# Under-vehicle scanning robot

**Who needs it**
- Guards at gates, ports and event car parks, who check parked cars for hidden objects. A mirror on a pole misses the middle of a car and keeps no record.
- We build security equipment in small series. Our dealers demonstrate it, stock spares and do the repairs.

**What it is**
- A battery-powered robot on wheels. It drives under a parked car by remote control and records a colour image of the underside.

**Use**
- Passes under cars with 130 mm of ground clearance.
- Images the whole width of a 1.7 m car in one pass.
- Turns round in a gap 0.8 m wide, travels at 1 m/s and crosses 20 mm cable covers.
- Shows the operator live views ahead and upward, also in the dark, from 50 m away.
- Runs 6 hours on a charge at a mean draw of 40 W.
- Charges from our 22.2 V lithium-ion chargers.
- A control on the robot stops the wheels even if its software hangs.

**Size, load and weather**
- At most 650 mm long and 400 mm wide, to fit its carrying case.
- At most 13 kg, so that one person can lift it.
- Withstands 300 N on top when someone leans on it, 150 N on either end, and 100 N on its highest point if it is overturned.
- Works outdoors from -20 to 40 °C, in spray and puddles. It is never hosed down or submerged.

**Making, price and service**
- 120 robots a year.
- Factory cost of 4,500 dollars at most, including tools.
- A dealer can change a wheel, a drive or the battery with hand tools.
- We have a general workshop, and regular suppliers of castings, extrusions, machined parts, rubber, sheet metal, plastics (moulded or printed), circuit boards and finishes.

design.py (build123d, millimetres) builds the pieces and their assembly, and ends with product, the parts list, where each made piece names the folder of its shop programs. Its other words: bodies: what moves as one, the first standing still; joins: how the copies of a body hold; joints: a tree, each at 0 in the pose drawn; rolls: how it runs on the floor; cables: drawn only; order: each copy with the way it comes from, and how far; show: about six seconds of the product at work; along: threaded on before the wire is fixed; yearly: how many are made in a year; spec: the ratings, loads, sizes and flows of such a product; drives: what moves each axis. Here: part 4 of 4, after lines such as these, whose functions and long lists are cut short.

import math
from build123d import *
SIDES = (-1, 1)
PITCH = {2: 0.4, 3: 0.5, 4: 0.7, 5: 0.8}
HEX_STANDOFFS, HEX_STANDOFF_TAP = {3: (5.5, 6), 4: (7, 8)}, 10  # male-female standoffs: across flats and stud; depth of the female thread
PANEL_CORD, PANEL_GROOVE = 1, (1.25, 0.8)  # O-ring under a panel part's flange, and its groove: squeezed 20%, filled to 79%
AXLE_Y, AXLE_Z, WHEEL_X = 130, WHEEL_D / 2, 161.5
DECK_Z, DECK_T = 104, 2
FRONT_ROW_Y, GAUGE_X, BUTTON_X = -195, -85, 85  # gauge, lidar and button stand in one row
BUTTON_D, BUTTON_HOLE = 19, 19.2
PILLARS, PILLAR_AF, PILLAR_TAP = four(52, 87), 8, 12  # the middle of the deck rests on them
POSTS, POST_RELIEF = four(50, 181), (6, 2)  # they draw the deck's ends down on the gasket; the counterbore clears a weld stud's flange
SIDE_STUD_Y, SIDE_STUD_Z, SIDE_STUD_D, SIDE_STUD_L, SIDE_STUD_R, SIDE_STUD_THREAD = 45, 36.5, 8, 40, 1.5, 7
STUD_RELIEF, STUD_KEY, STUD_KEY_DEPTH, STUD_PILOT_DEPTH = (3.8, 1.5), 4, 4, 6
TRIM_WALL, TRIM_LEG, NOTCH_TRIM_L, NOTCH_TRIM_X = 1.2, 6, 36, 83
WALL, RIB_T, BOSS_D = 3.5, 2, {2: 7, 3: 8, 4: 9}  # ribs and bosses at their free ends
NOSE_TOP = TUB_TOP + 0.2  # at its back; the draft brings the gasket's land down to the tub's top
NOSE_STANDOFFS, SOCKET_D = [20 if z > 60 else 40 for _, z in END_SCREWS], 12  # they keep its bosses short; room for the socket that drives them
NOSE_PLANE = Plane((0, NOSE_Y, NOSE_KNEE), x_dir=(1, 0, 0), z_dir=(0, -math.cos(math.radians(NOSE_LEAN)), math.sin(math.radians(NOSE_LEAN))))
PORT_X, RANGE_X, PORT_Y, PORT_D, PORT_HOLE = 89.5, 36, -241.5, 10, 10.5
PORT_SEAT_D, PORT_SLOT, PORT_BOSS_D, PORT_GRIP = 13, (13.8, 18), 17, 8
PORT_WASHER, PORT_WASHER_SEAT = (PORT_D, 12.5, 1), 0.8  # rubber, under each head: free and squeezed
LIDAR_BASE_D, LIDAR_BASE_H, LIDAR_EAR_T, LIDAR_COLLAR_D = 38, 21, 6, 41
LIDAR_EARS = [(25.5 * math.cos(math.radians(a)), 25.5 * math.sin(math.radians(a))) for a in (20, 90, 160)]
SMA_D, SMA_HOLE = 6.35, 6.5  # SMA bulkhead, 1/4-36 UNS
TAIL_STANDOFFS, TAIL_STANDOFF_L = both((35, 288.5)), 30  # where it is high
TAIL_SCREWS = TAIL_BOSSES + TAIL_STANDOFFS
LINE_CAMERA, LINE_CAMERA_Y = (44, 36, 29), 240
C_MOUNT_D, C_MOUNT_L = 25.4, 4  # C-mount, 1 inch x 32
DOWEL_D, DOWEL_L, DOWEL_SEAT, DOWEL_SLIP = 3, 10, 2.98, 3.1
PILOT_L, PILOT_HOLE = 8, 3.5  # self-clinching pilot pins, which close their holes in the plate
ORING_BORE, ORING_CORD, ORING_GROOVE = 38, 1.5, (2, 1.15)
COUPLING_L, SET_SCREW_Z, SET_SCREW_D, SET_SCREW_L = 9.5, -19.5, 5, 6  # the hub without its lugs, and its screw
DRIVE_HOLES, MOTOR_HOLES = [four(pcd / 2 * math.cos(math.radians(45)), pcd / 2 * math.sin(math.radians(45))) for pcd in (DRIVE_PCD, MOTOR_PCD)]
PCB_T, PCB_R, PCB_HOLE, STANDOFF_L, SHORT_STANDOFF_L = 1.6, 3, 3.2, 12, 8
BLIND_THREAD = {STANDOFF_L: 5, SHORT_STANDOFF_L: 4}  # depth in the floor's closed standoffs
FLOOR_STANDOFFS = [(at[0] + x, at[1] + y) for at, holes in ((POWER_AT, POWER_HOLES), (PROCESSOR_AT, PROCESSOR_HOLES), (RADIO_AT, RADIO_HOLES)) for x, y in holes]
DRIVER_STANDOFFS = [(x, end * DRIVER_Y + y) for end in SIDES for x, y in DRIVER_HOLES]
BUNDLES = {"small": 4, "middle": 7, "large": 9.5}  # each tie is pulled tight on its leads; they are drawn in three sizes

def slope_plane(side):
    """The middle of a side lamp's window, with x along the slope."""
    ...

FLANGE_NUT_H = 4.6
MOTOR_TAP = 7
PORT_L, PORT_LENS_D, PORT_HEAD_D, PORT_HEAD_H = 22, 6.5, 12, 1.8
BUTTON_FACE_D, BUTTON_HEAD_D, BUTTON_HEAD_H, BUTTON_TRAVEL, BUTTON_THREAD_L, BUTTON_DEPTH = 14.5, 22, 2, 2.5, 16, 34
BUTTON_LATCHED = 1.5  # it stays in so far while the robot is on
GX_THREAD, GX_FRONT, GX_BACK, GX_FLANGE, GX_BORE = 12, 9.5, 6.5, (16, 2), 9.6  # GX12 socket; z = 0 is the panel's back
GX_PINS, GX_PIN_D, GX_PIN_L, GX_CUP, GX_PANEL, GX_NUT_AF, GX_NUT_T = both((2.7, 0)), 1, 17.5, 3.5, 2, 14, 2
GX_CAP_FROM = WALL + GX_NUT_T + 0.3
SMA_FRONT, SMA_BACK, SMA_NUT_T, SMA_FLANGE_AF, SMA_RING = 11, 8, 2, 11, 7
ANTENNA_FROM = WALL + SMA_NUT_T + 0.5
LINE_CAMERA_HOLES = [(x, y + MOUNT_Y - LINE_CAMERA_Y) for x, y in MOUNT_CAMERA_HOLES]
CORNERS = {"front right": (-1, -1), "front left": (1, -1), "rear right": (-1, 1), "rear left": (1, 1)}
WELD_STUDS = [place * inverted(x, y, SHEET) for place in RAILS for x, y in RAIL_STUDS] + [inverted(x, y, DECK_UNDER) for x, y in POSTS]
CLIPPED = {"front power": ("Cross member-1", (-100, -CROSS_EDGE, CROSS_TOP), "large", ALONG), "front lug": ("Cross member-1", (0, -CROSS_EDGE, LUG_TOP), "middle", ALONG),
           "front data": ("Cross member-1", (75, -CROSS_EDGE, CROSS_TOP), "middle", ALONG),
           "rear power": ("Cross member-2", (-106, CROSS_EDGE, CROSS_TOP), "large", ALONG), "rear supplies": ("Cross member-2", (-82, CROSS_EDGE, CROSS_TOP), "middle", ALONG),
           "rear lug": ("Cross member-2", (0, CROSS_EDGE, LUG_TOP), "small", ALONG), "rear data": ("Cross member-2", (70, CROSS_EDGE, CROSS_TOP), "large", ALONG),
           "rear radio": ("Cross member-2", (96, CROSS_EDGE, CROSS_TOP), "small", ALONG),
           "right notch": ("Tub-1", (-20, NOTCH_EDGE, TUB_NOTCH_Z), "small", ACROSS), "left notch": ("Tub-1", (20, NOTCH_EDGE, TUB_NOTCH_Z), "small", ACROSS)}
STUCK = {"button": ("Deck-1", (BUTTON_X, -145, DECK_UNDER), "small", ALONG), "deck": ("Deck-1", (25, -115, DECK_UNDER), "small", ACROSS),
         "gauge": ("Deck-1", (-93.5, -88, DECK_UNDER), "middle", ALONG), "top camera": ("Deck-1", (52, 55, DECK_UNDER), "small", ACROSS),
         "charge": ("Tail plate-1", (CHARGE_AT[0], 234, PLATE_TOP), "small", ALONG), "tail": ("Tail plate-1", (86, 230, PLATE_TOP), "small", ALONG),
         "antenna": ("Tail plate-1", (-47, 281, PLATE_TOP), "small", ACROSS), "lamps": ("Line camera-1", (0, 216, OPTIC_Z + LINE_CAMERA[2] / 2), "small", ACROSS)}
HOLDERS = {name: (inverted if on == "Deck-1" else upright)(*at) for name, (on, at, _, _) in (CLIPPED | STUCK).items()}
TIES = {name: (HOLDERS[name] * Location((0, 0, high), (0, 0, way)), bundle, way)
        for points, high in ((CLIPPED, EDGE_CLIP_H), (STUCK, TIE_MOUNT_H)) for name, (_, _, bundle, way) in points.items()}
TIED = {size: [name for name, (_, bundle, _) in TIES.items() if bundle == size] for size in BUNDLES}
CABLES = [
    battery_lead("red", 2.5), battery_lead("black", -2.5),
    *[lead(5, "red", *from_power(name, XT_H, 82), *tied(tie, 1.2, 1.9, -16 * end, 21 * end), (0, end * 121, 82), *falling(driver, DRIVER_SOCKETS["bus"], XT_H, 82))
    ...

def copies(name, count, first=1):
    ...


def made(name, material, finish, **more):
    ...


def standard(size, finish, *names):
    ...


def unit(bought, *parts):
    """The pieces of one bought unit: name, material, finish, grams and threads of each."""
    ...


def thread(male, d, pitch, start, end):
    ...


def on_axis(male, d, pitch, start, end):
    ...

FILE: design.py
def port(bought, name, lens):
    return unit(bought, (name, "brass, nickel-plated", "chrome", 8, on_axis(True, PORT_D, 0.75, 0, 2 - PORT_L)), (f"{name} lens", "PC", lens, 0.1),
                (f"{name} nut", "brass, nickel-plated", "nickel", 1.2, on_axis(False, PORT_D, 0.75, -PORT_GRIP, -PORT_GRIP - 2)))


def blind_standoff(name, length, grams):
    return unit(f"self-clinching blind standoff BSO-M3-{length}, zinc-plated steel", (name, "zinc steel", "zinc steel", grams, on_axis(False, 3, PITCH[3], length, length - BLIND_THREAD[length])))


def hex_standoff(name, d, length, grams):
    across_flats, stud = HEX_STANDOFFS[d]
    return unit(f"male-female hexagon standoff M{d} x {length} + {stud}, {across_flats} across flats, tapped {HEX_STANDOFF_TAP} deep, brass, {PATCHED}",
                (name, "brass", "brass", grams, on_axis(True, d, PITCH[d], -1.5 * PITCH[d], -stud), on_axis(False, d, PITCH[d], length, length - HEX_STANDOFF_TAP)))


def joined(kind, base, *others):
    return [[other, base, kind] for other in others]


def put(names, way=(0, 0, 1), travel=100, **more):
    return {"put": [names] if isinstance(names, str) else names, "from": list(way), "travel": travel, **more}


def first(*names):
    return {"put": list(names)}


def group(name, *steps):
    return {"group": name, "steps": list(steps)}


SHEET_AL, BAR_AL, STAINLESS = "aluminium 5052-H32", "aluminium 6061-T6", "stainless steel"
HOUSING_COLOUR, TUB_PAINT, BLACK_ANODISED = "#1b212c plastic", "#14171d paint", "black anodised aluminium"
BELOW, AHEAD, BEHIND = (0, 0, -1), (0, -1, 0), (0, 1, 0)
NOSE_OUT = tuple(NOSE_PLANE.z_dir)
SMA_PITCH, C_MOUNT_PITCH = 25.4 / 36, 25.4 / 32
PATCHED, SEALED = "with nylon patch", "with nylon patch and a sealing ring under the head"

PIECES = {
    **made("Tub", SHEET_AL, TUB_PAINT), **made("Side pod", SHEET_AL, TUB_PAINT), **made("Cross member", SHEET_AL, TUB_PAINT),
    **made("Side stud", "stainless steel 303", STAINLESS, threads=[on_axis(True, 5, PITCH[5], -STUD_RELIEF[1], -SIDE_STUD_THREAD)]),
    **made("Bearing housing", BAR_AL, BLACK_ANODISED), **made("Motor cup", BAR_AL, "aluminium"), **made("Axle", "stainless steel 303", STAINLESS),
    **made("Coupling hub", "stainless steel 303", STAINLESS), **made("Coupling disc", "acetal (POM)", "white plastic"),
    **made("Inner spacer", BAR_AL, "aluminium"), **made("Outer spacer", BAR_AL, "aluminium"), **made("Seal sleeve", "stainless steel 420", STAINLESS),
    **made("Rim", BAR_AL, "aluminium", inside=BLACK_ANODISED),  # black all over but for its face, which is masked for the anodising and stays bright
    **made("Hub boss", "stainless steel 303", STAINLESS),
    **made("Tyre", "rubber NR", "black rubber"), **made("Tyre foam", "foam", "black foam"),
    **made("Front housing", "PC-ABS", HOUSING_COLOUR), **made("Rear housing", "PC-ABS", HOUSING_COLOUR),
    **made("End gasket", "foam", "black foam"), **made("Tail gasket", "foam", "black foam"),
    **made("Nose panel", "acrylic", "#10151f plastic"), **made("Centre panel", "acrylic", "#1c2433 plastic"), **made("Switch panel", "acrylic", "#10151f plastic"),
    **made("Camera window", "acrylic", "clear"), **made("Sensor window", "acrylic", "clear"), **made("LED window", "acrylic", "clear"), **made("Top window", "acrylic", "clear"), **made("Side window", "acrylic", "clear"),
    **made("Tail plate", SHEET_AL, BLACK_ANODISED), **made("Heat bar", BAR_AL, BLACK_ANODISED), **made("Camera mount", BAR_AL, BLACK_ANODISED),
    **made("Lens seal", "foam", "black foam"), **made("Lidar collar", "foam", "black foam"), **made("Heat spreader", BAR_AL, "aluminium"), **made("Battery bridge", SHEET_AL, "aluminium"),
    **made("Battery pad", "foam", "black foam"), **made("Battery end pad", "foam", "black foam"),
    **made("Deck", SHEET_AL, "#cdd1cc paint"), **made("Deck gasket", "foam", "black foam"), **made("Deck pillar", "stainless steel 303", STAINLESS),

    **made("Deck post", "stainless steel 303", STAINLESS), **made("Deck rail", SHEET_AL, "aluminium"), **made("Panel carrier", SHEET_AL, BLACK_ANODISED), **made("Nameplate", SHEET_AL, "#5f656b paint"),
    **made("Power board", "FR4", "green"), **made("Driver board", "FR4", "green"), **made("Controller board", "FR4", "green"),
    **made("Top lamp board", "FR4", "black"), **made("Side lamp board", "FR4", "black"),

    **standard("ISO4762 M3x10", STAINLESS, "Motor screw"), **standard("ISO4762 M4x14", STAINLESS, "Flange screw"), **standard("ISO4762 M5x16", STAINLESS, "Wheel screw"),
    **standard(f"ISO4762 M4x8 {PATCHED}", STAINLESS, "Tab screw"), **standard("ISO4762 M3x8", STAINLESS, "Line camera screw"), **standard("ISO4762 M2x6", STAINLESS, "Top camera screw"),
    **standard(f"ISO4026 M{SET_SCREW_D}x{SET_SCREW_L}", "blackened steel", "Set screw"),  # hardened, 45H
    **standard("ISO7380 M3x6", STAINLESS, "Board screw", "Controller screw", "Top lamp screw", "Side lamp screw"), **standard("ISO7380 M3x6", "black stainless steel", "Nameplate screw"),
    **standard("ISO7380 M3x5", STAINLESS, "Driver screw"), **standard(f"ISO4762 M2x8 {PATCHED}", STAINLESS, "Front camera screw"),
    **standard(f"ISO10642 M3x8 {SEALED}", "black stainless steel", "Deck screw"), **standard(f"ISO10642 M3x10 {SEALED}", STAINLESS, "Pillar screw", "Post screw"),
    **standard(f"ISO10642 M3x8 {SEALED}", STAINLESS, "Housing screw", "Heat bar screw", "Mount screw", "Spreader screw", "Lidar screw"),
    **standard("CLINCH M3", "zinc steel", "Nameplate nut", "Deck nut"), **standard("CLINCH M5", "zinc steel", "Side stud nut"),
    **standard("STUD M4x12", "zinc steel", "Bridge stud"), **standard(f"STANDOFF M3x{SHORT_STANDOFF_L}", "zinc steel", "Controller standoff"),
    **blind_standoff("Floor standoff", STANDOFF_L, 1.11), **blind_standoff("Driver standoff", SHORT_STANDOFF_L, 0.72),
    **unit("serrated flange nut M4, class 8, zinc plated", *[(name, "steel, class 8", "zinc steel", 1.46, on_axis(False, 4, PITCH[4], 0, FLANGE_NUT_H)) for name in ("Bridge nut", "Rail nut")]),
    **standard("INSERT M2x4", "brass", "Nose insert"), **standard("INSERT M3x5", "brass", "Housing insert"), **standard("INSERT M4x6", "brass", "Tab insert"),
    **standard(f"ISO2338 {DOWEL_D}x{DOWEL_L}", STAINLESS, "Drive dowel"), **standard("BEARING 6902", "steel", "Bearing inner ring", "Bearing outer ring"),
    **standard(f"ORING {ORING_BORE}x{ORING_CORD}", "black rubber", "Flange O-ring"), **standard(f"ORING {BUTTON_D}x{PANEL_CORD}", "black rubber", "Power button O-ring"),
    **standard(f"ORING {SMA_RING}x{PANEL_CORD}", "black rubber", "Antenna O-ring"), **standard(f"ORING {GX_THREAD}x{PANEL_CORD}", "black rubber", "Charging socket O-ring"),
    **unit("flat sealing washer {} x {} x {}, EPDM".format(*PORT_WASHER), ("Port washer", "rubber EPDM", "black rubber", 0.05)),
    **hex_standoff("Upper nose standoff", 4, min(NOSE_STANDOFFS), 7), **hex_standoff("Lower nose standoff", 4, max(NOSE_STANDOFFS), 14.2), **hex_standoff("Tail standoff", 3, TAIL_STANDOFF_L, 6.4),
    **unit(f"self-clinching flush-head pilot pin {DOWEL_D} x {PILOT_L}, stainless", ("Pilot pin", STAINLESS, STAINLESS, 0.5)),
    **unit("edge clip with a cable tie saddle, for 1 to 3 mm sheet", ("Edge clip", "PA66", "black plastic", 0.6)),
    **unit("self-adhesive cable tie mount 13 x 13", ("Tie mount", "PA66", "black plastic", 0.3)),
    **{f"{size.title()} tie": {"bought": f"cable tie 2.5 x 100, nylon, 80 N, closed on {d} mm", "material": "PA66", "finish": "black plastic", "grams": 0.2, "flexible": True}
       for size, d in BUNDLES.items()},
    **unit("weld stud M4 x 10, ISO 13918 PT, aluminium AlMg3", ("Weld stud", SHEET_AL, "aluminium", 0.3, on_axis(True, 4, PITCH[4], 2, 10))),
    **unit("neutral-cure silicone sealant, from a cartridge", ("Corner seal", "silicone", "black rubber", 0.13)),
    **unit("bore circlip DIN 472 28 x 1.2, groove 29.4 x 1.3", ("Bore circlip", "spring steel", "blackened spring steel", 1.8)),
    **unit("rotary shaft seal 20 x 30 x 7, type AS, nbr", ("Shaft seal", "rubber", "black rubber", 6)),
    "Grommet": {"bought": "rubber grommet for a 30 mm hole, 30 x 24, 2.5 mm panel", "material": "rubber", "finish": "black rubber", "grams": 4.4, "flexible": True},
    **unit(f"self-adhesive U edge trim for 2.5 mm sheet, cut to {NOTCH_TRIM_L}", ("Notch trim", "rubber EPDM", "black rubber", 0.9)),

    **unit("brushless planetary gear motor 36 mm, 24 V 40 W, 19:1, 237 rpm, 1.3 N m, Hall sensors and encoder",
           ("Gearbox", "steel and zinc", "steel", 152, *[thread(False, 3, PITCH[3], (x, y, 0), (x, y, -MOTOR_TAP)) for x, y in MOTOR_HOLES]),
           ("Wheel motor", "steel and copper", "black paint", 280), ("Gearbox shaft", "steel C45", "steel", 11)),
    **unit("360 degree lidar 5 V 1 W, 12 m, serial line, with its own motor and three M3 brass nuts",
           ("Lidar base", "PC", "black plastic", 30, *[thread(False, 3, PITCH[3], (x, y, -WALL), (x, y, -WALL - LIDAR_EAR_T)) for x, y in LIDAR_EARS]),
           ("Lidar head", "PC", "#1d2331 plastic", 14)),
    **unit("USB camera module 5 V 1 W, 2 megapixel, cased", ("Front camera", "aluminium", "black paint", 35)),
    **unit("USB wide-angle camera module 5 V 1.5 W, 2 megapixel, cased, with a white 0.25 W LED on each side of its lens", ("Top camera", "aluminium", "black paint", 35)),
    **unit("colour line-scan camera 12 V 4 W, 2048 pixels, Ethernet, C-mount",
           ("Line camera", "aluminium", "#30343a paint", 110, thread(False, C_MOUNT_D, C_MOUNT_PITCH, (0, 0, 0), (0, -C_MOUNT_L - 2, 0)),
            *[thread(False, 3, PITCH[3], (x, y, -LINE_CAMERA[2] / 2), (x, y, 4.5 - LINE_CAMERA[2] / 2)) for x, y in LINE_CAMERA_HOLES])),
    **unit("right-angle fisheye lens, 180 degrees, with a swivelling C-mount and three lock screws", ("Scan lens", "aluminium", "black paint", 98), ("Scan lens glass", "glass", "clear", 4),
           ("Scan lens swivel", "aluminium", "black paint", 7, thread(True, C_MOUNT_D, C_MOUNT_PITCH, (0, 0, 0), (0, -C_MOUNT_L, 0)))),
    **port("panel lamp 10 mm, white LED, 12 V DC 0.5 W, sealed front", "Nose lamp", "#20252e plastic"), **port("infrared range sensor M10, 5 V 0.1 W, 4 m, 15 degree cone, sealed front", "Range sensor", "#20252e plastic"),
    **unit("reflective optical switch 5 V 0.1 W, 400 mm range, potted", ("Reflective switch", "PC", "black plastic", 2)),
    **unit("LED reflector 18 mm, metallised", ("Top reflector", "PC", "chrome", 0.5), ("Side reflector", "PC", "chrome", 0.5)),
    **unit("sealed SMA bulkhead socket with a grooved flange and pigtail", ("Antenna socket", "brass", "brass", 4, on_axis(True, SMA_D, SMA_PITCH, 0, SMA_FRONT)),
           ("Antenna nut", "brass", "brass", 0.5, on_axis(False, SMA_D, SMA_PITCH, WALL, WALL + SMA_NUT_T))),
    **unit("dual-band stub antenna, right-angle, SMA", ("Antenna", "TPE on brass", "#23262b plastic", 9, on_axis(False, SMA_D, SMA_PITCH, ANTENNA_FROM, SMA_FRONT))),
    **unit("GX aviation connector, 12 mm panel socket with a grooved flange, potted, 2 pins, 125 V, 5 A", ("Charging socket", "zinc alloy, nickel plated", "nickel", 5.2, on_axis(True, GX_THREAD, 1, 0, GX_FRONT)),
           ("Charging socket insert", "phenolic", "black plastic", 0.6), ("Charging socket pins", "brass, silver plated", "brass", 0.2),
           ("Charging socket nut", "brass, nickel plated", "nickel", 1, on_axis(False, GX_THREAD, 1, GX_PANEL, GX_PANEL + GX_NUT_T))),
    **unit("GX12 screw cap with gasket", ("Charging socket cap", "zinc alloy, nickel plated", "nickel", 3.5, on_axis(False, GX_THREAD, 1, GX_CAP_FROM, GX_FRONT))),
    **unit("lithium-ion battery pack 6S3P 22.2 V 12 Ah, with protection board, thermistor and lifting straps", ("Battery", "lithium-ion cells", "#2456a6 plastic", 1400)),
    **unit("single-board computer 12 V 10 W, two Ethernet and two USB ports", ("Processor", "FR4", "#1f5c3a plastic", 90)),
    **unit("dual-band Wi-Fi radio module 12 V 3 W", ("Radio", "FR4", "#1f4d7a plastic", 35)),
    **unit("silicone thermal pad 28 x 28 x 2, 3 W/mK", ("Thermal pad", "silicone", "grey rubber", 3)),
    **unit("soft silicone thermal pad 20 x 20 x 6, 3 W/mK", ("Driver pad", "silicone", "grey rubber", 6)),
    **unit("MCT8316ZT motor driver chip, 35 V 8 A, VQFN 5 x 7", ("Driver chip", "epoxy", "black plastic", 0.1)),
    **unit("aluminium heat sink 9 x 9 x 5, with thermal adhesive", ("Driver sink", "aluminium", "aluminium", 0.6)),
    **unit("snap-in LCD battery gauge 8 to 63 V 0.1 W", ("Battery gauge", "ABS", "#24282e plastic", 16), ("Gauge display", "glass", "#5c7a6c plastic", 1)),
    **unit("panel push button 19 mm, IP67, latching, flush, two gold contacts 30 V 2 A, potted, with a four-core lead",
           ("Power button", "stainless steel 304", STAINLESS, 23, on_axis(True, BUTTON_D, 1, 0, -BUTTON_THREAD_L)),
           ("Power button face", "stainless steel 304", STAINLESS, 3.6), ("Power button nut", "nickel brass", "nickel", 4.2, on_axis(False, BUTTON_D, 1, -DECK_T, -DECK_T - 3))),
}

WHEEL_NAMES = [f"{corner} wheel" for corner in CORNERS]
WHEEL_PIECES = ("Axle", "Coupling disc", "Coupling hub", "Gearbox shaft", "Set screw", "Seal sleeve", "Inner spacer", "Rim", "Tyre", "Tyre foam", "Hub boss", "Wheel screw")
WHEEL_SPEED = 219 * 6  # degrees a second: the 237 rpm of 24 V fall to 219 on the 22.2 V pack, which is 1.24 m/s
WHEEL_RATED, WHEEL_PEAK = 1.3, 2  # N m: 40 W at 4,500 rpm is 0.085 N m, through 19:1 at 81%
# Newtons from above: someone leans on the deck; nose and tail bear what tips the robot onto them; the lidar's head bears the robot if it is overturned.
PRESSED = {"Deck-1": 300, "Front housing-1": 150, "Rear housing-1": 150, "Lidar head-1": 100}


def drive_joins(k):
    rings = (2 * k - 1, 2 * k)
    return (joined("press", f"Bearing housing-{k}", f"Shaft seal-{k}", f"Drive dowel-{k}", *[f"Bearing outer ring-{n}" for n in rings])
            + joined("press", f"Axle-{k}", *[f"Bearing inner ring-{n}" for n in rings])
            + [[f"Bore circlip-{k}", f"Bearing housing-{k}", "snap"], [f"Tyre-{k}", f"Rim-{k}", "glue"],
               [f"Seal sleeve-{k}", f"Axle-{k}", "glue"]])  # retaining compound, which also keeps water from creeping under the sleeve


HOLDER_COPIES = dict(zip(HOLDERS, copies("Edge clip", len(CLIPPED)) + copies("Tie mount", len(STUCK))))
TIE_COPIES = {name: copy for size, names in TIED.items() for name, copy in zip(names, copies(f"{size.title()} tie", len(names)))}


def carried(names, *pieces):
    """The holders or the ties that these pieces carry."""
    return [names[name] for name, (on, *_) in (CLIPPED | STUCK).items() if on in pieces]


# Anaerobic thread locker cracks PC-ABS, and none is used on nose or tail: screws and standoffs that go into or through them have a dry nylon patch, and
# their panel nuts a dab of neutral-cure silicone. The other screws that stay in, the set screws, side studs and deck posts take medium thread locker.
# The bearing housings' flanges and their screws, which lie outside the O-rings, the nameplate's screws and the gauge are bedded in sealant
# The hull is closed against spray and puddles: welded tub, closed standoffs and pins, gaskets at deck, nose, tail and tail plate, bonded panes, a seal under
# every panel part, a capped socket. It isn't made to be hosed down or sunk, and the boards are varnished against dew.
JOINS = [
    *joined("weld", "Tub-1", *copies("Side pod", 2), *copies("Cross member", 2)),  # TIG: the tabs' slots and stitches along the walls, before the powder coat
    *joined("press", "Tub-1", *copies("Side stud nut", 4), *copies("Floor standoff", len(FLOOR_STANDOFFS)), *copies("Driver standoff", len(DRIVER_STANDOFFS)), *copies("Bridge stud", 4)),
    *joined("glue", "Tub-1", *copies("Corner seal", 4), *copies("End gasket", 2)),
    *joined("snap", "Tub-1", *copies("Grommet", 2)), *joined("glue", "Tub-1", *copies("Notch trim", 2)),
    *[[HOLDER_COPIES[name], on, kind] for points, kind in ((CLIPPED, "clamp"), (STUCK, "glue")) for name, (on, *_) in points.items()],
    *[[TIE_COPIES[name], HOLDER_COPIES[name], "tie"] for name in TIES],
    *[join for k in range(1, 5) for join in drive_joins(k)],
    *joined("press", "Front housing-1", *copies("Tab insert", 6), *copies("Nose insert", 4)),  # knurled and melted in, as are the tail's
    *joined("glue", "Front housing-1", "Nose panel-1", "Camera window-1", "Switch panel-1", "Reflective switch-1"),
    ["Lidar collar-1", "Lidar base-1", "glue"], ["Tail gasket-1", "Tail plate-1", "glue"],
    *joined("press", "Rear housing-1", *copies("Tab insert", 6, 7), *copies("Housing insert", len(TAIL_SCREWS))),
    *joined("glue", "Rear housing-1", *copies("Top window", 2), *copies("Side window", 2), "Switch panel-2", "Reflective switch-2"),
    *[join for k in (1, 2) for join in joined("glue", f"Top lamp board-{k}", *copies("Top reflector", 3, 3 * k - 2)) + joined("glue", f"Side lamp board-{k}", *copies("Side reflector", 2, 2 * k - 1))],
    *joined("press", "Tail plate-1", *copies("Pilot pin", 2)),
    *joined("press", "Battery bridge-1", *copies("Controller standoff", 4)),
    *[[f"Nose lamp lens-{k}", f"Nose lamp-{k}", "press"] for k in (1, 2)], ["Scan lens glass-1", "Scan lens-1", "glue"], ["Gauge display-1", "Battery gauge-1", "glue"],  # as sold
    ["Charging socket insert-1", "Charging socket-1", "glue"],  # potted, as sold
    ["Thermal pad-1", "Heat spreader-1", "glue"], *joined("glue", "Tub-1", *copies("Driver pad", 4)),  # by their own tack, and squeezed by the boards' screws
    *[join for k in range(1, 5) for join in ([f"Driver chip-{k}", f"Driver board-{(k + 1) // 2}", "solder"], [f"Driver sink-{k}", f"Driver chip-{k}", "glue"])],
    *joined("glue", "Tub-1", *copies("Battery pad", 2)), ["Battery pad-3", "Battery bridge-1", "glue"],
    *[[f"Battery end pad-{k}", f"Cross member-{k}", "glue"] for k in (1, 2)],
    *joined("weld", "Deck-1", *copies("Weld stud", len(WELD_STUDS))),  # capacitor discharge, which leaves the top unmarked
    *[join for k in (1, 2) for join in joined("press", f"Deck rail-{k}", *copies("Deck nut", 2, 2 * k - 1))],
    *joined("press", "Deck-1", *copies("Nameplate nut", 4)),
    *joined("glue", "Deck-1", "Deck gasket-1", "Panel carrier-1"), *joined("glue", "Panel carrier-1", "Centre panel-1", "Sensor window-1", *copies("LED window", 2)),
    ["Battery gauge-1", "Deck-1", "snap"],
]


def drive_steps(k, side):
    """The set screw is first run in to just clear the motor shaft's flat, so that the coupling's hub goes on only the right way round. A gauge that stops on the cup's flange
    sets the hub's depth, and the screw is tightened through the cup. The axle is turned until its lugs enter the disc's free slot."""
    out, inward = (side, 0, 0), (-side, 0, 0)
    bearing = lambda n: put([f"Bearing outer ring-{n}", f"Bearing inner ring-{n}"], out, 35)
    return [
        group(f"coupling {k}", first(f"Coupling hub-{k}"), put(f"Set screw-{k}", travel=15)),
        group(f"gearmotor {k}", first(f"Motor cup-{k}"), put([f"Gearbox-{k}", f"Wheel motor-{k}", f"Gearbox shaft-{k}"], inward, 30), put(copies("Motor screw", 4, 4 * k - 3), out, 35),
              put(f"@coupling {k}", out, 30)),
        group(f"hub {k}", first(f"Bearing housing-{k}"), put(f"Drive dowel-{k}", inward, 20), bearing(2 * k - 1), put([f"Outer spacer-{k}", f"Inner spacer-{k}"], out, 30), bearing(2 * k),
              put(f"Bore circlip-{k}", out, 20), put(f"Axle-{k}", inward, 45), put(f"Seal sleeve-{k}", out, 30), put(f"Shaft seal-{k}", out, 25), put(f"Flange O-ring-{k}", inward, 30)),
        {"put": [f"@gearmotor {k}"], "path": [[-2 * side, 0, 0], [0, 0, 90]]},
        put(f"Coupling disc-{k}", out, 20), put(f"@hub {k}", out, 30), put(copies("Flange screw", 4, 4 * k - 3), out, 40),
    ]


def wheel_steps(k, side):
    out = (side, 0, 0)
    return [group(f"wheel {k}", first(f"Rim-{k}"), put(f"Tyre foam-{k}", out, 40), put(f"Tyre-{k}", out, 45)),  # the foam is folded into the tyre, and both are stretched on
            put(f"@wheel {k}", out, 55), put(f"Hub boss-{k}", out, 20), put(f"Wheel screw-{k}", out, 30)]


def lamp_steps(k):
    out = tuple(slope_plane(SIDES[k - 1]).z_dir)
    return [put(f"Top lamp board-{k}", travel=20), put(copies("Top lamp screw", 2, 2 * k - 1), travel=20), put(copies("Top reflector", 3, 3 * k - 2), travel=20),
            put(f"Side lamp board-{k}", out, 20), put(copies("Side lamp screw", 2, 2 * k - 1), out, 20), put(copies("Side reflector", 2, 2 * k - 1), out, 20)]


ORDER = [
    first("Tub-1"), put(copies("Cross member", 2)), *[put(f"Side pod-{k}", (side, 0, 0), 20) for k, side in enumerate(SIDES, 1)],
    put(copies("Floor standoff", len(FLOOR_STANDOFFS)) + copies("Driver standoff", len(DRIVER_STANDOFFS)) + copies("Bridge stud", 4), BELOW, 20),
    *[put(copies("Side stud nut", 2, 2 * k + 1), (-side, 0, 0), 20) for k, side in enumerate(SIDES)],
    *[put(copies("Side stud", 2, 2 * k + 1), (side, 0, 0), 50) for k, side in enumerate(SIDES)],
    {"put": copies("Corner seal", 4), "in_place": "poured"},
    put(copies("Grommet", 2), BEHIND, 15), put(copies("Notch trim", 2), travel=50), put("End gasket-1", AHEAD, 15), put("End gasket-2", BEHIND, 15),
    put(copies("Edge clip", len(CLIPPED)), travel=50),

    group("lidar", first("Lidar base-1", "Lidar head-1"), put("Lidar collar-1", travel=25)),
    group("nose", first("Front housing-1"), put(copies("Tab insert", 6), BEHIND, 60), put(copies("Nose insert", 4), BEHIND, 70),
          {"put": ["Reflective switch-1"], "path": [list(-5 * NOSE_PLANE.z_dir), [0, 0, -20], [0, 70, 0]]},
          put(["Switch panel-1", "Nose panel-1", "Camera window-1"], NOSE_OUT, 20),
          {"put": ["@lidar"], "path": [[0, 0, -35], [0, 60, 0]]}, put(copies("Lidar screw", 3), travel=15),
          put("Front camera-1", BEHIND, 80), put(copies("Front camera screw", 4), BEHIND, 70),
          put(copies("Port washer", 3), AHEAD, 30), *[put([f"{name}-{k}", f"{name} lens-{k}"], AHEAD, 40) for name, k in (("Nose lamp", 1), ("Nose lamp", 2), ("Range sensor", 1))],
          put([*copies("Nose lamp nut", 2), "Range sensor nut-1"], BEHIND, 80), put(copies("Upper nose standoff", 2) + copies("Lower nose standoff", 4), BEHIND, 60)),
    put("@nose", AHEAD, 50), put(copies("Tab screw", 6), BEHIND, 20),

    group("scan camera", first("Line camera-1"), put(["Scan lens-1", "Scan lens glass-1", "Scan lens swivel-1"], BEHIND, 15), put("Lens seal-1", travel=15),
          put(carried(HOLDER_COPIES, "Line camera-1"), travel=15)),
    group("scan head", first("Camera mount-1"), put("@scan camera", travel=20), put(copies("Line camera screw", 4), BELOW, 20)),
    group("tail bench", first("Tail plate-1"), put(copies("Pilot pin", 2), BELOW, 15), put("Tail gasket-1", travel=15), put("@scan head", travel=20), put(copies("Mount screw", 4), BELOW, 20),
          put(copies("Heat bar", 2), travel=60), put(copies("Heat bar screw", 4), BELOW, 20), *lamp_steps(1), *lamp_steps(2),
          put(carried(HOLDER_COPIES, "Tail plate-1"), travel=15), {"put": carried(TIE_COPIES, "Tail plate-1", "Line camera-1"), "in_place": "tied"}),
    *[group(f"antenna socket {k}", first(f"Antenna socket-{k}"), put(f"Antenna O-ring-{k}", BEHIND, 15)) for k in (1, 2)],
    group("charging socket", first("Charging socket-1", "Charging socket insert-1", "Charging socket pins-1"), put("Charging socket O-ring-1", BEHIND, 15)),
    group("tail", first("Rear housing-1"), put(copies("Tab insert", 6, 7), AHEAD, 15), put(copies("Housing insert", len(TAIL_SCREWS)), BELOW, 45),
          {"put": ["Reflective switch-2"], "path": [[0, 0, -8], [0, -20, 0], [0, 0, -50]]}, put(["Switch panel-2", *copies("Top window", 2)], travel=15),
          *[put(f"Side window-{k}", slope_plane(side).z_dir, 30) for k, side in enumerate(SIDES, 1)],
          *[{"put": [f"@{socket}"], "path": [[0, -25, 0], [0, 0, -45]]} for socket in ("antenna socket 1", "antenna socket 2", "charging socket")],
          put([*copies("Antenna nut", 2), "Charging socket nut-1"], BEHIND, 15), put([*copies("Antenna", 2), "Charging socket cap-1"], BEHIND, 15),
          put(copies("Tail standoff", 2), BELOW, 45), put("@tail bench", BELOW, 60), put(copies("Housing screw", len(TAIL_SCREWS)), BELOW, 20)),
    put("@tail", BEHIND, 30), put(copies("Tab screw", 6, 7), AHEAD, 20),

    put(copies("Deck pillar", len(PILLARS))), put(copies("Pillar screw", len(PILLARS)), BELOW, 20),
    put(copies("Driver pad", 4), travel=30),
    *[group(f"driver {k}", first(f"Driver board-{k}"), put(copies("Driver chip", 2, 2 * k - 1), travel=20), put(copies("Driver sink", 2, 2 * k - 1), travel=20)) for k in (1, 2)],
    {"put": ["@driver 1"], "path": [[0, 0, 8], [0, 30, 0], [0, 0, 80]]}, {"put": ["@driver 2"], "path": [[0, 0, 3], [0, -10, 0], [0, 0, 80]]},
    put("Heat spreader-1"), put(copies("Spreader screw", 2), BELOW, 20), put("Thermal pad-1"), put(["Power board-1", "Processor-1", "Radio-1"]),
    put(copies("Board screw", len(FLOOR_STANDOFFS)) + copies("Driver screw", len(DRIVER_STANDOFFS))),
    *[step for k, (side, _) in enumerate(CORNERS.values(), 1) for step in drive_steps(k, side)],

    put([*copies("Battery pad", 2), *copies("Battery end pad", 2)]), put("Battery-1"),
    group("bridge", first("Battery bridge-1"), put(copies("Controller standoff", 4), BELOW, 60), put("Battery pad-3", BELOW, 60),
          put("Controller board-1", travel=20), put(copies("Controller screw", 4), travel=20)),
    put("@bridge"), put(copies("Bridge nut", 4)), {"put": carried(TIE_COPIES, "Tub-1", *copies("Cross member", 2)), "in_place": "tied"},
    *[step for k, (side, _) in enumerate(CORNERS.values(), 1) for step in wheel_steps(k, side)],

    *[group(f"rail {k}", first(f"Deck rail-{k}"), put(copies("Deck nut", 2, 2 * k - 1), (-side, 0, 0), 30)) for k, side in enumerate(SIDES, 1)],
    group("button", first("Power button-1", "Power button face-1"), put("Power button O-ring-1", BELOW, 40)),
    group("deck", first("Deck-1"), put(copies("Weld stud", len(WELD_STUDS)), BELOW, 20), put(copies("Nameplate nut", 4), BELOW, 20),
          put("Panel carrier-1", BELOW, 20), put("Top camera-1", BELOW, 20), put(copies("Top camera screw", 4), BELOW, 20), put("Centre panel-1", travel=15),
          put(["Sensor window-1", *copies("LED window", 2)], travel=15),
          put("Nameplate-1", travel=15), put(copies("Nameplate screw", 4), travel=15), put(["Battery gauge-1", "Gauge display-1"], travel=25),
          put("@button", travel=45), put("Power button nut-1", BELOW, 45),
          put("Deck gasket-1", BELOW, 70), put("@rail 1", BELOW, 70), put("@rail 2", BELOW, 70), put(copies("Rail nut", 8), BELOW, 30), put(copies("Deck post", len(POSTS)), BELOW, 30),
          put(carried(HOLDER_COPIES, "Deck-1"), BELOW, 20), {"put": carried(TIE_COPIES, "Deck-1"), "in_place": "tied"}),
    put("@deck"), put(copies("Post screw", len(POSTS)), BELOW, 20), *[put(copies("Deck screw", 2, 2 * k + 1), (side, 0, 0), 50) for k, side in enumerate(SIDES)],
]

product = {
    "name": "Under-vehicle scanning robot",
    "yearly": 120,
    "pieces": PIECES,
    "bodies": {"chassis": ["Tub-1"],
               **{name: [f"{piece}-{k}" for piece in WHEEL_PIECES] + copies("Bearing inner ring", 2, 2 * k - 1) for k, name in enumerate(WHEEL_NAMES, 1)},
               "lidar head": ["Lidar head-1"], "button": ["Power button face-1"]},
    "joins": JOINS,
    "joints": [*[{"name": name, "type": "hinge", "on": "chassis", "moves": name, "at": [side * WHEEL_X, end * AXLE_Y, AXLE_Z], "axis": [1, 0, 0]}
                 for name, (side, end) in zip(WHEEL_NAMES, CORNERS.values())],
               {"name": "lidar", "type": "hinge", "on": "chassis", "moves": "lidar head", "at": [0, FRONT_ROW_Y, NOSE_TOP], "axis": [0, 0, 1]},
               {"name": "button", "type": "slide", "on": "chassis", "moves": "button", "at": [BUTTON_X, FRONT_ROW_Y, DECK_Z], "axis": [0, 0, -1], "range": [0, BUTTON_TRAVEL]}],
    "drives": [*[{"joint": name, "by": [f"Gearbox-{k}", f"Gearbox shaft-{k}"], "rated": WHEEL_RATED, "peak": WHEEL_PEAK, "speed": WHEEL_SPEED, "brake": False} for k, name in enumerate(WHEEL_NAMES, 1)],
               {"joint": "lidar", "by": ["Lidar base-1", "Lidar head-1"], "rated": 0.002, "peak": 0.005, "speed": 3600, "brake": False}],
    "rolls": {"along": [0, -1, 0], "wheels": [[name, f"Tyre-{k}"] for k, name in enumerate(WHEEL_NAMES, 1)]},
    "cables": CABLES,
    "order": ORDER,
    "show": [{"move": {"button": BUTTON_TRAVEL}, "seconds": 0.3}, {"move": {"button": BUTTON_LATCHED, "lidar": 360}, "seconds": 0.5}, {"light": True, "seconds": 0.4},
             {"move": {"roll": 700, "lidar": 2520}, "seconds": 2.6}, {"move": {"roll": 0, "lidar": 4320}, "seconds": 2.2}],
    "spec": {"grams": 11400, "size": [579, 363, 115], "volts": 22.2, "watts": 40, "run_hours": 6,
             "loads": [*[{"on": name, "newtons": newtons, "way": list(BELOW)} for name, newtons in PRESSED.items()],
                       *[{"joint": name, "newton_metres": WHEEL_PEAK} for name in WHEEL_NAMES]]},
}
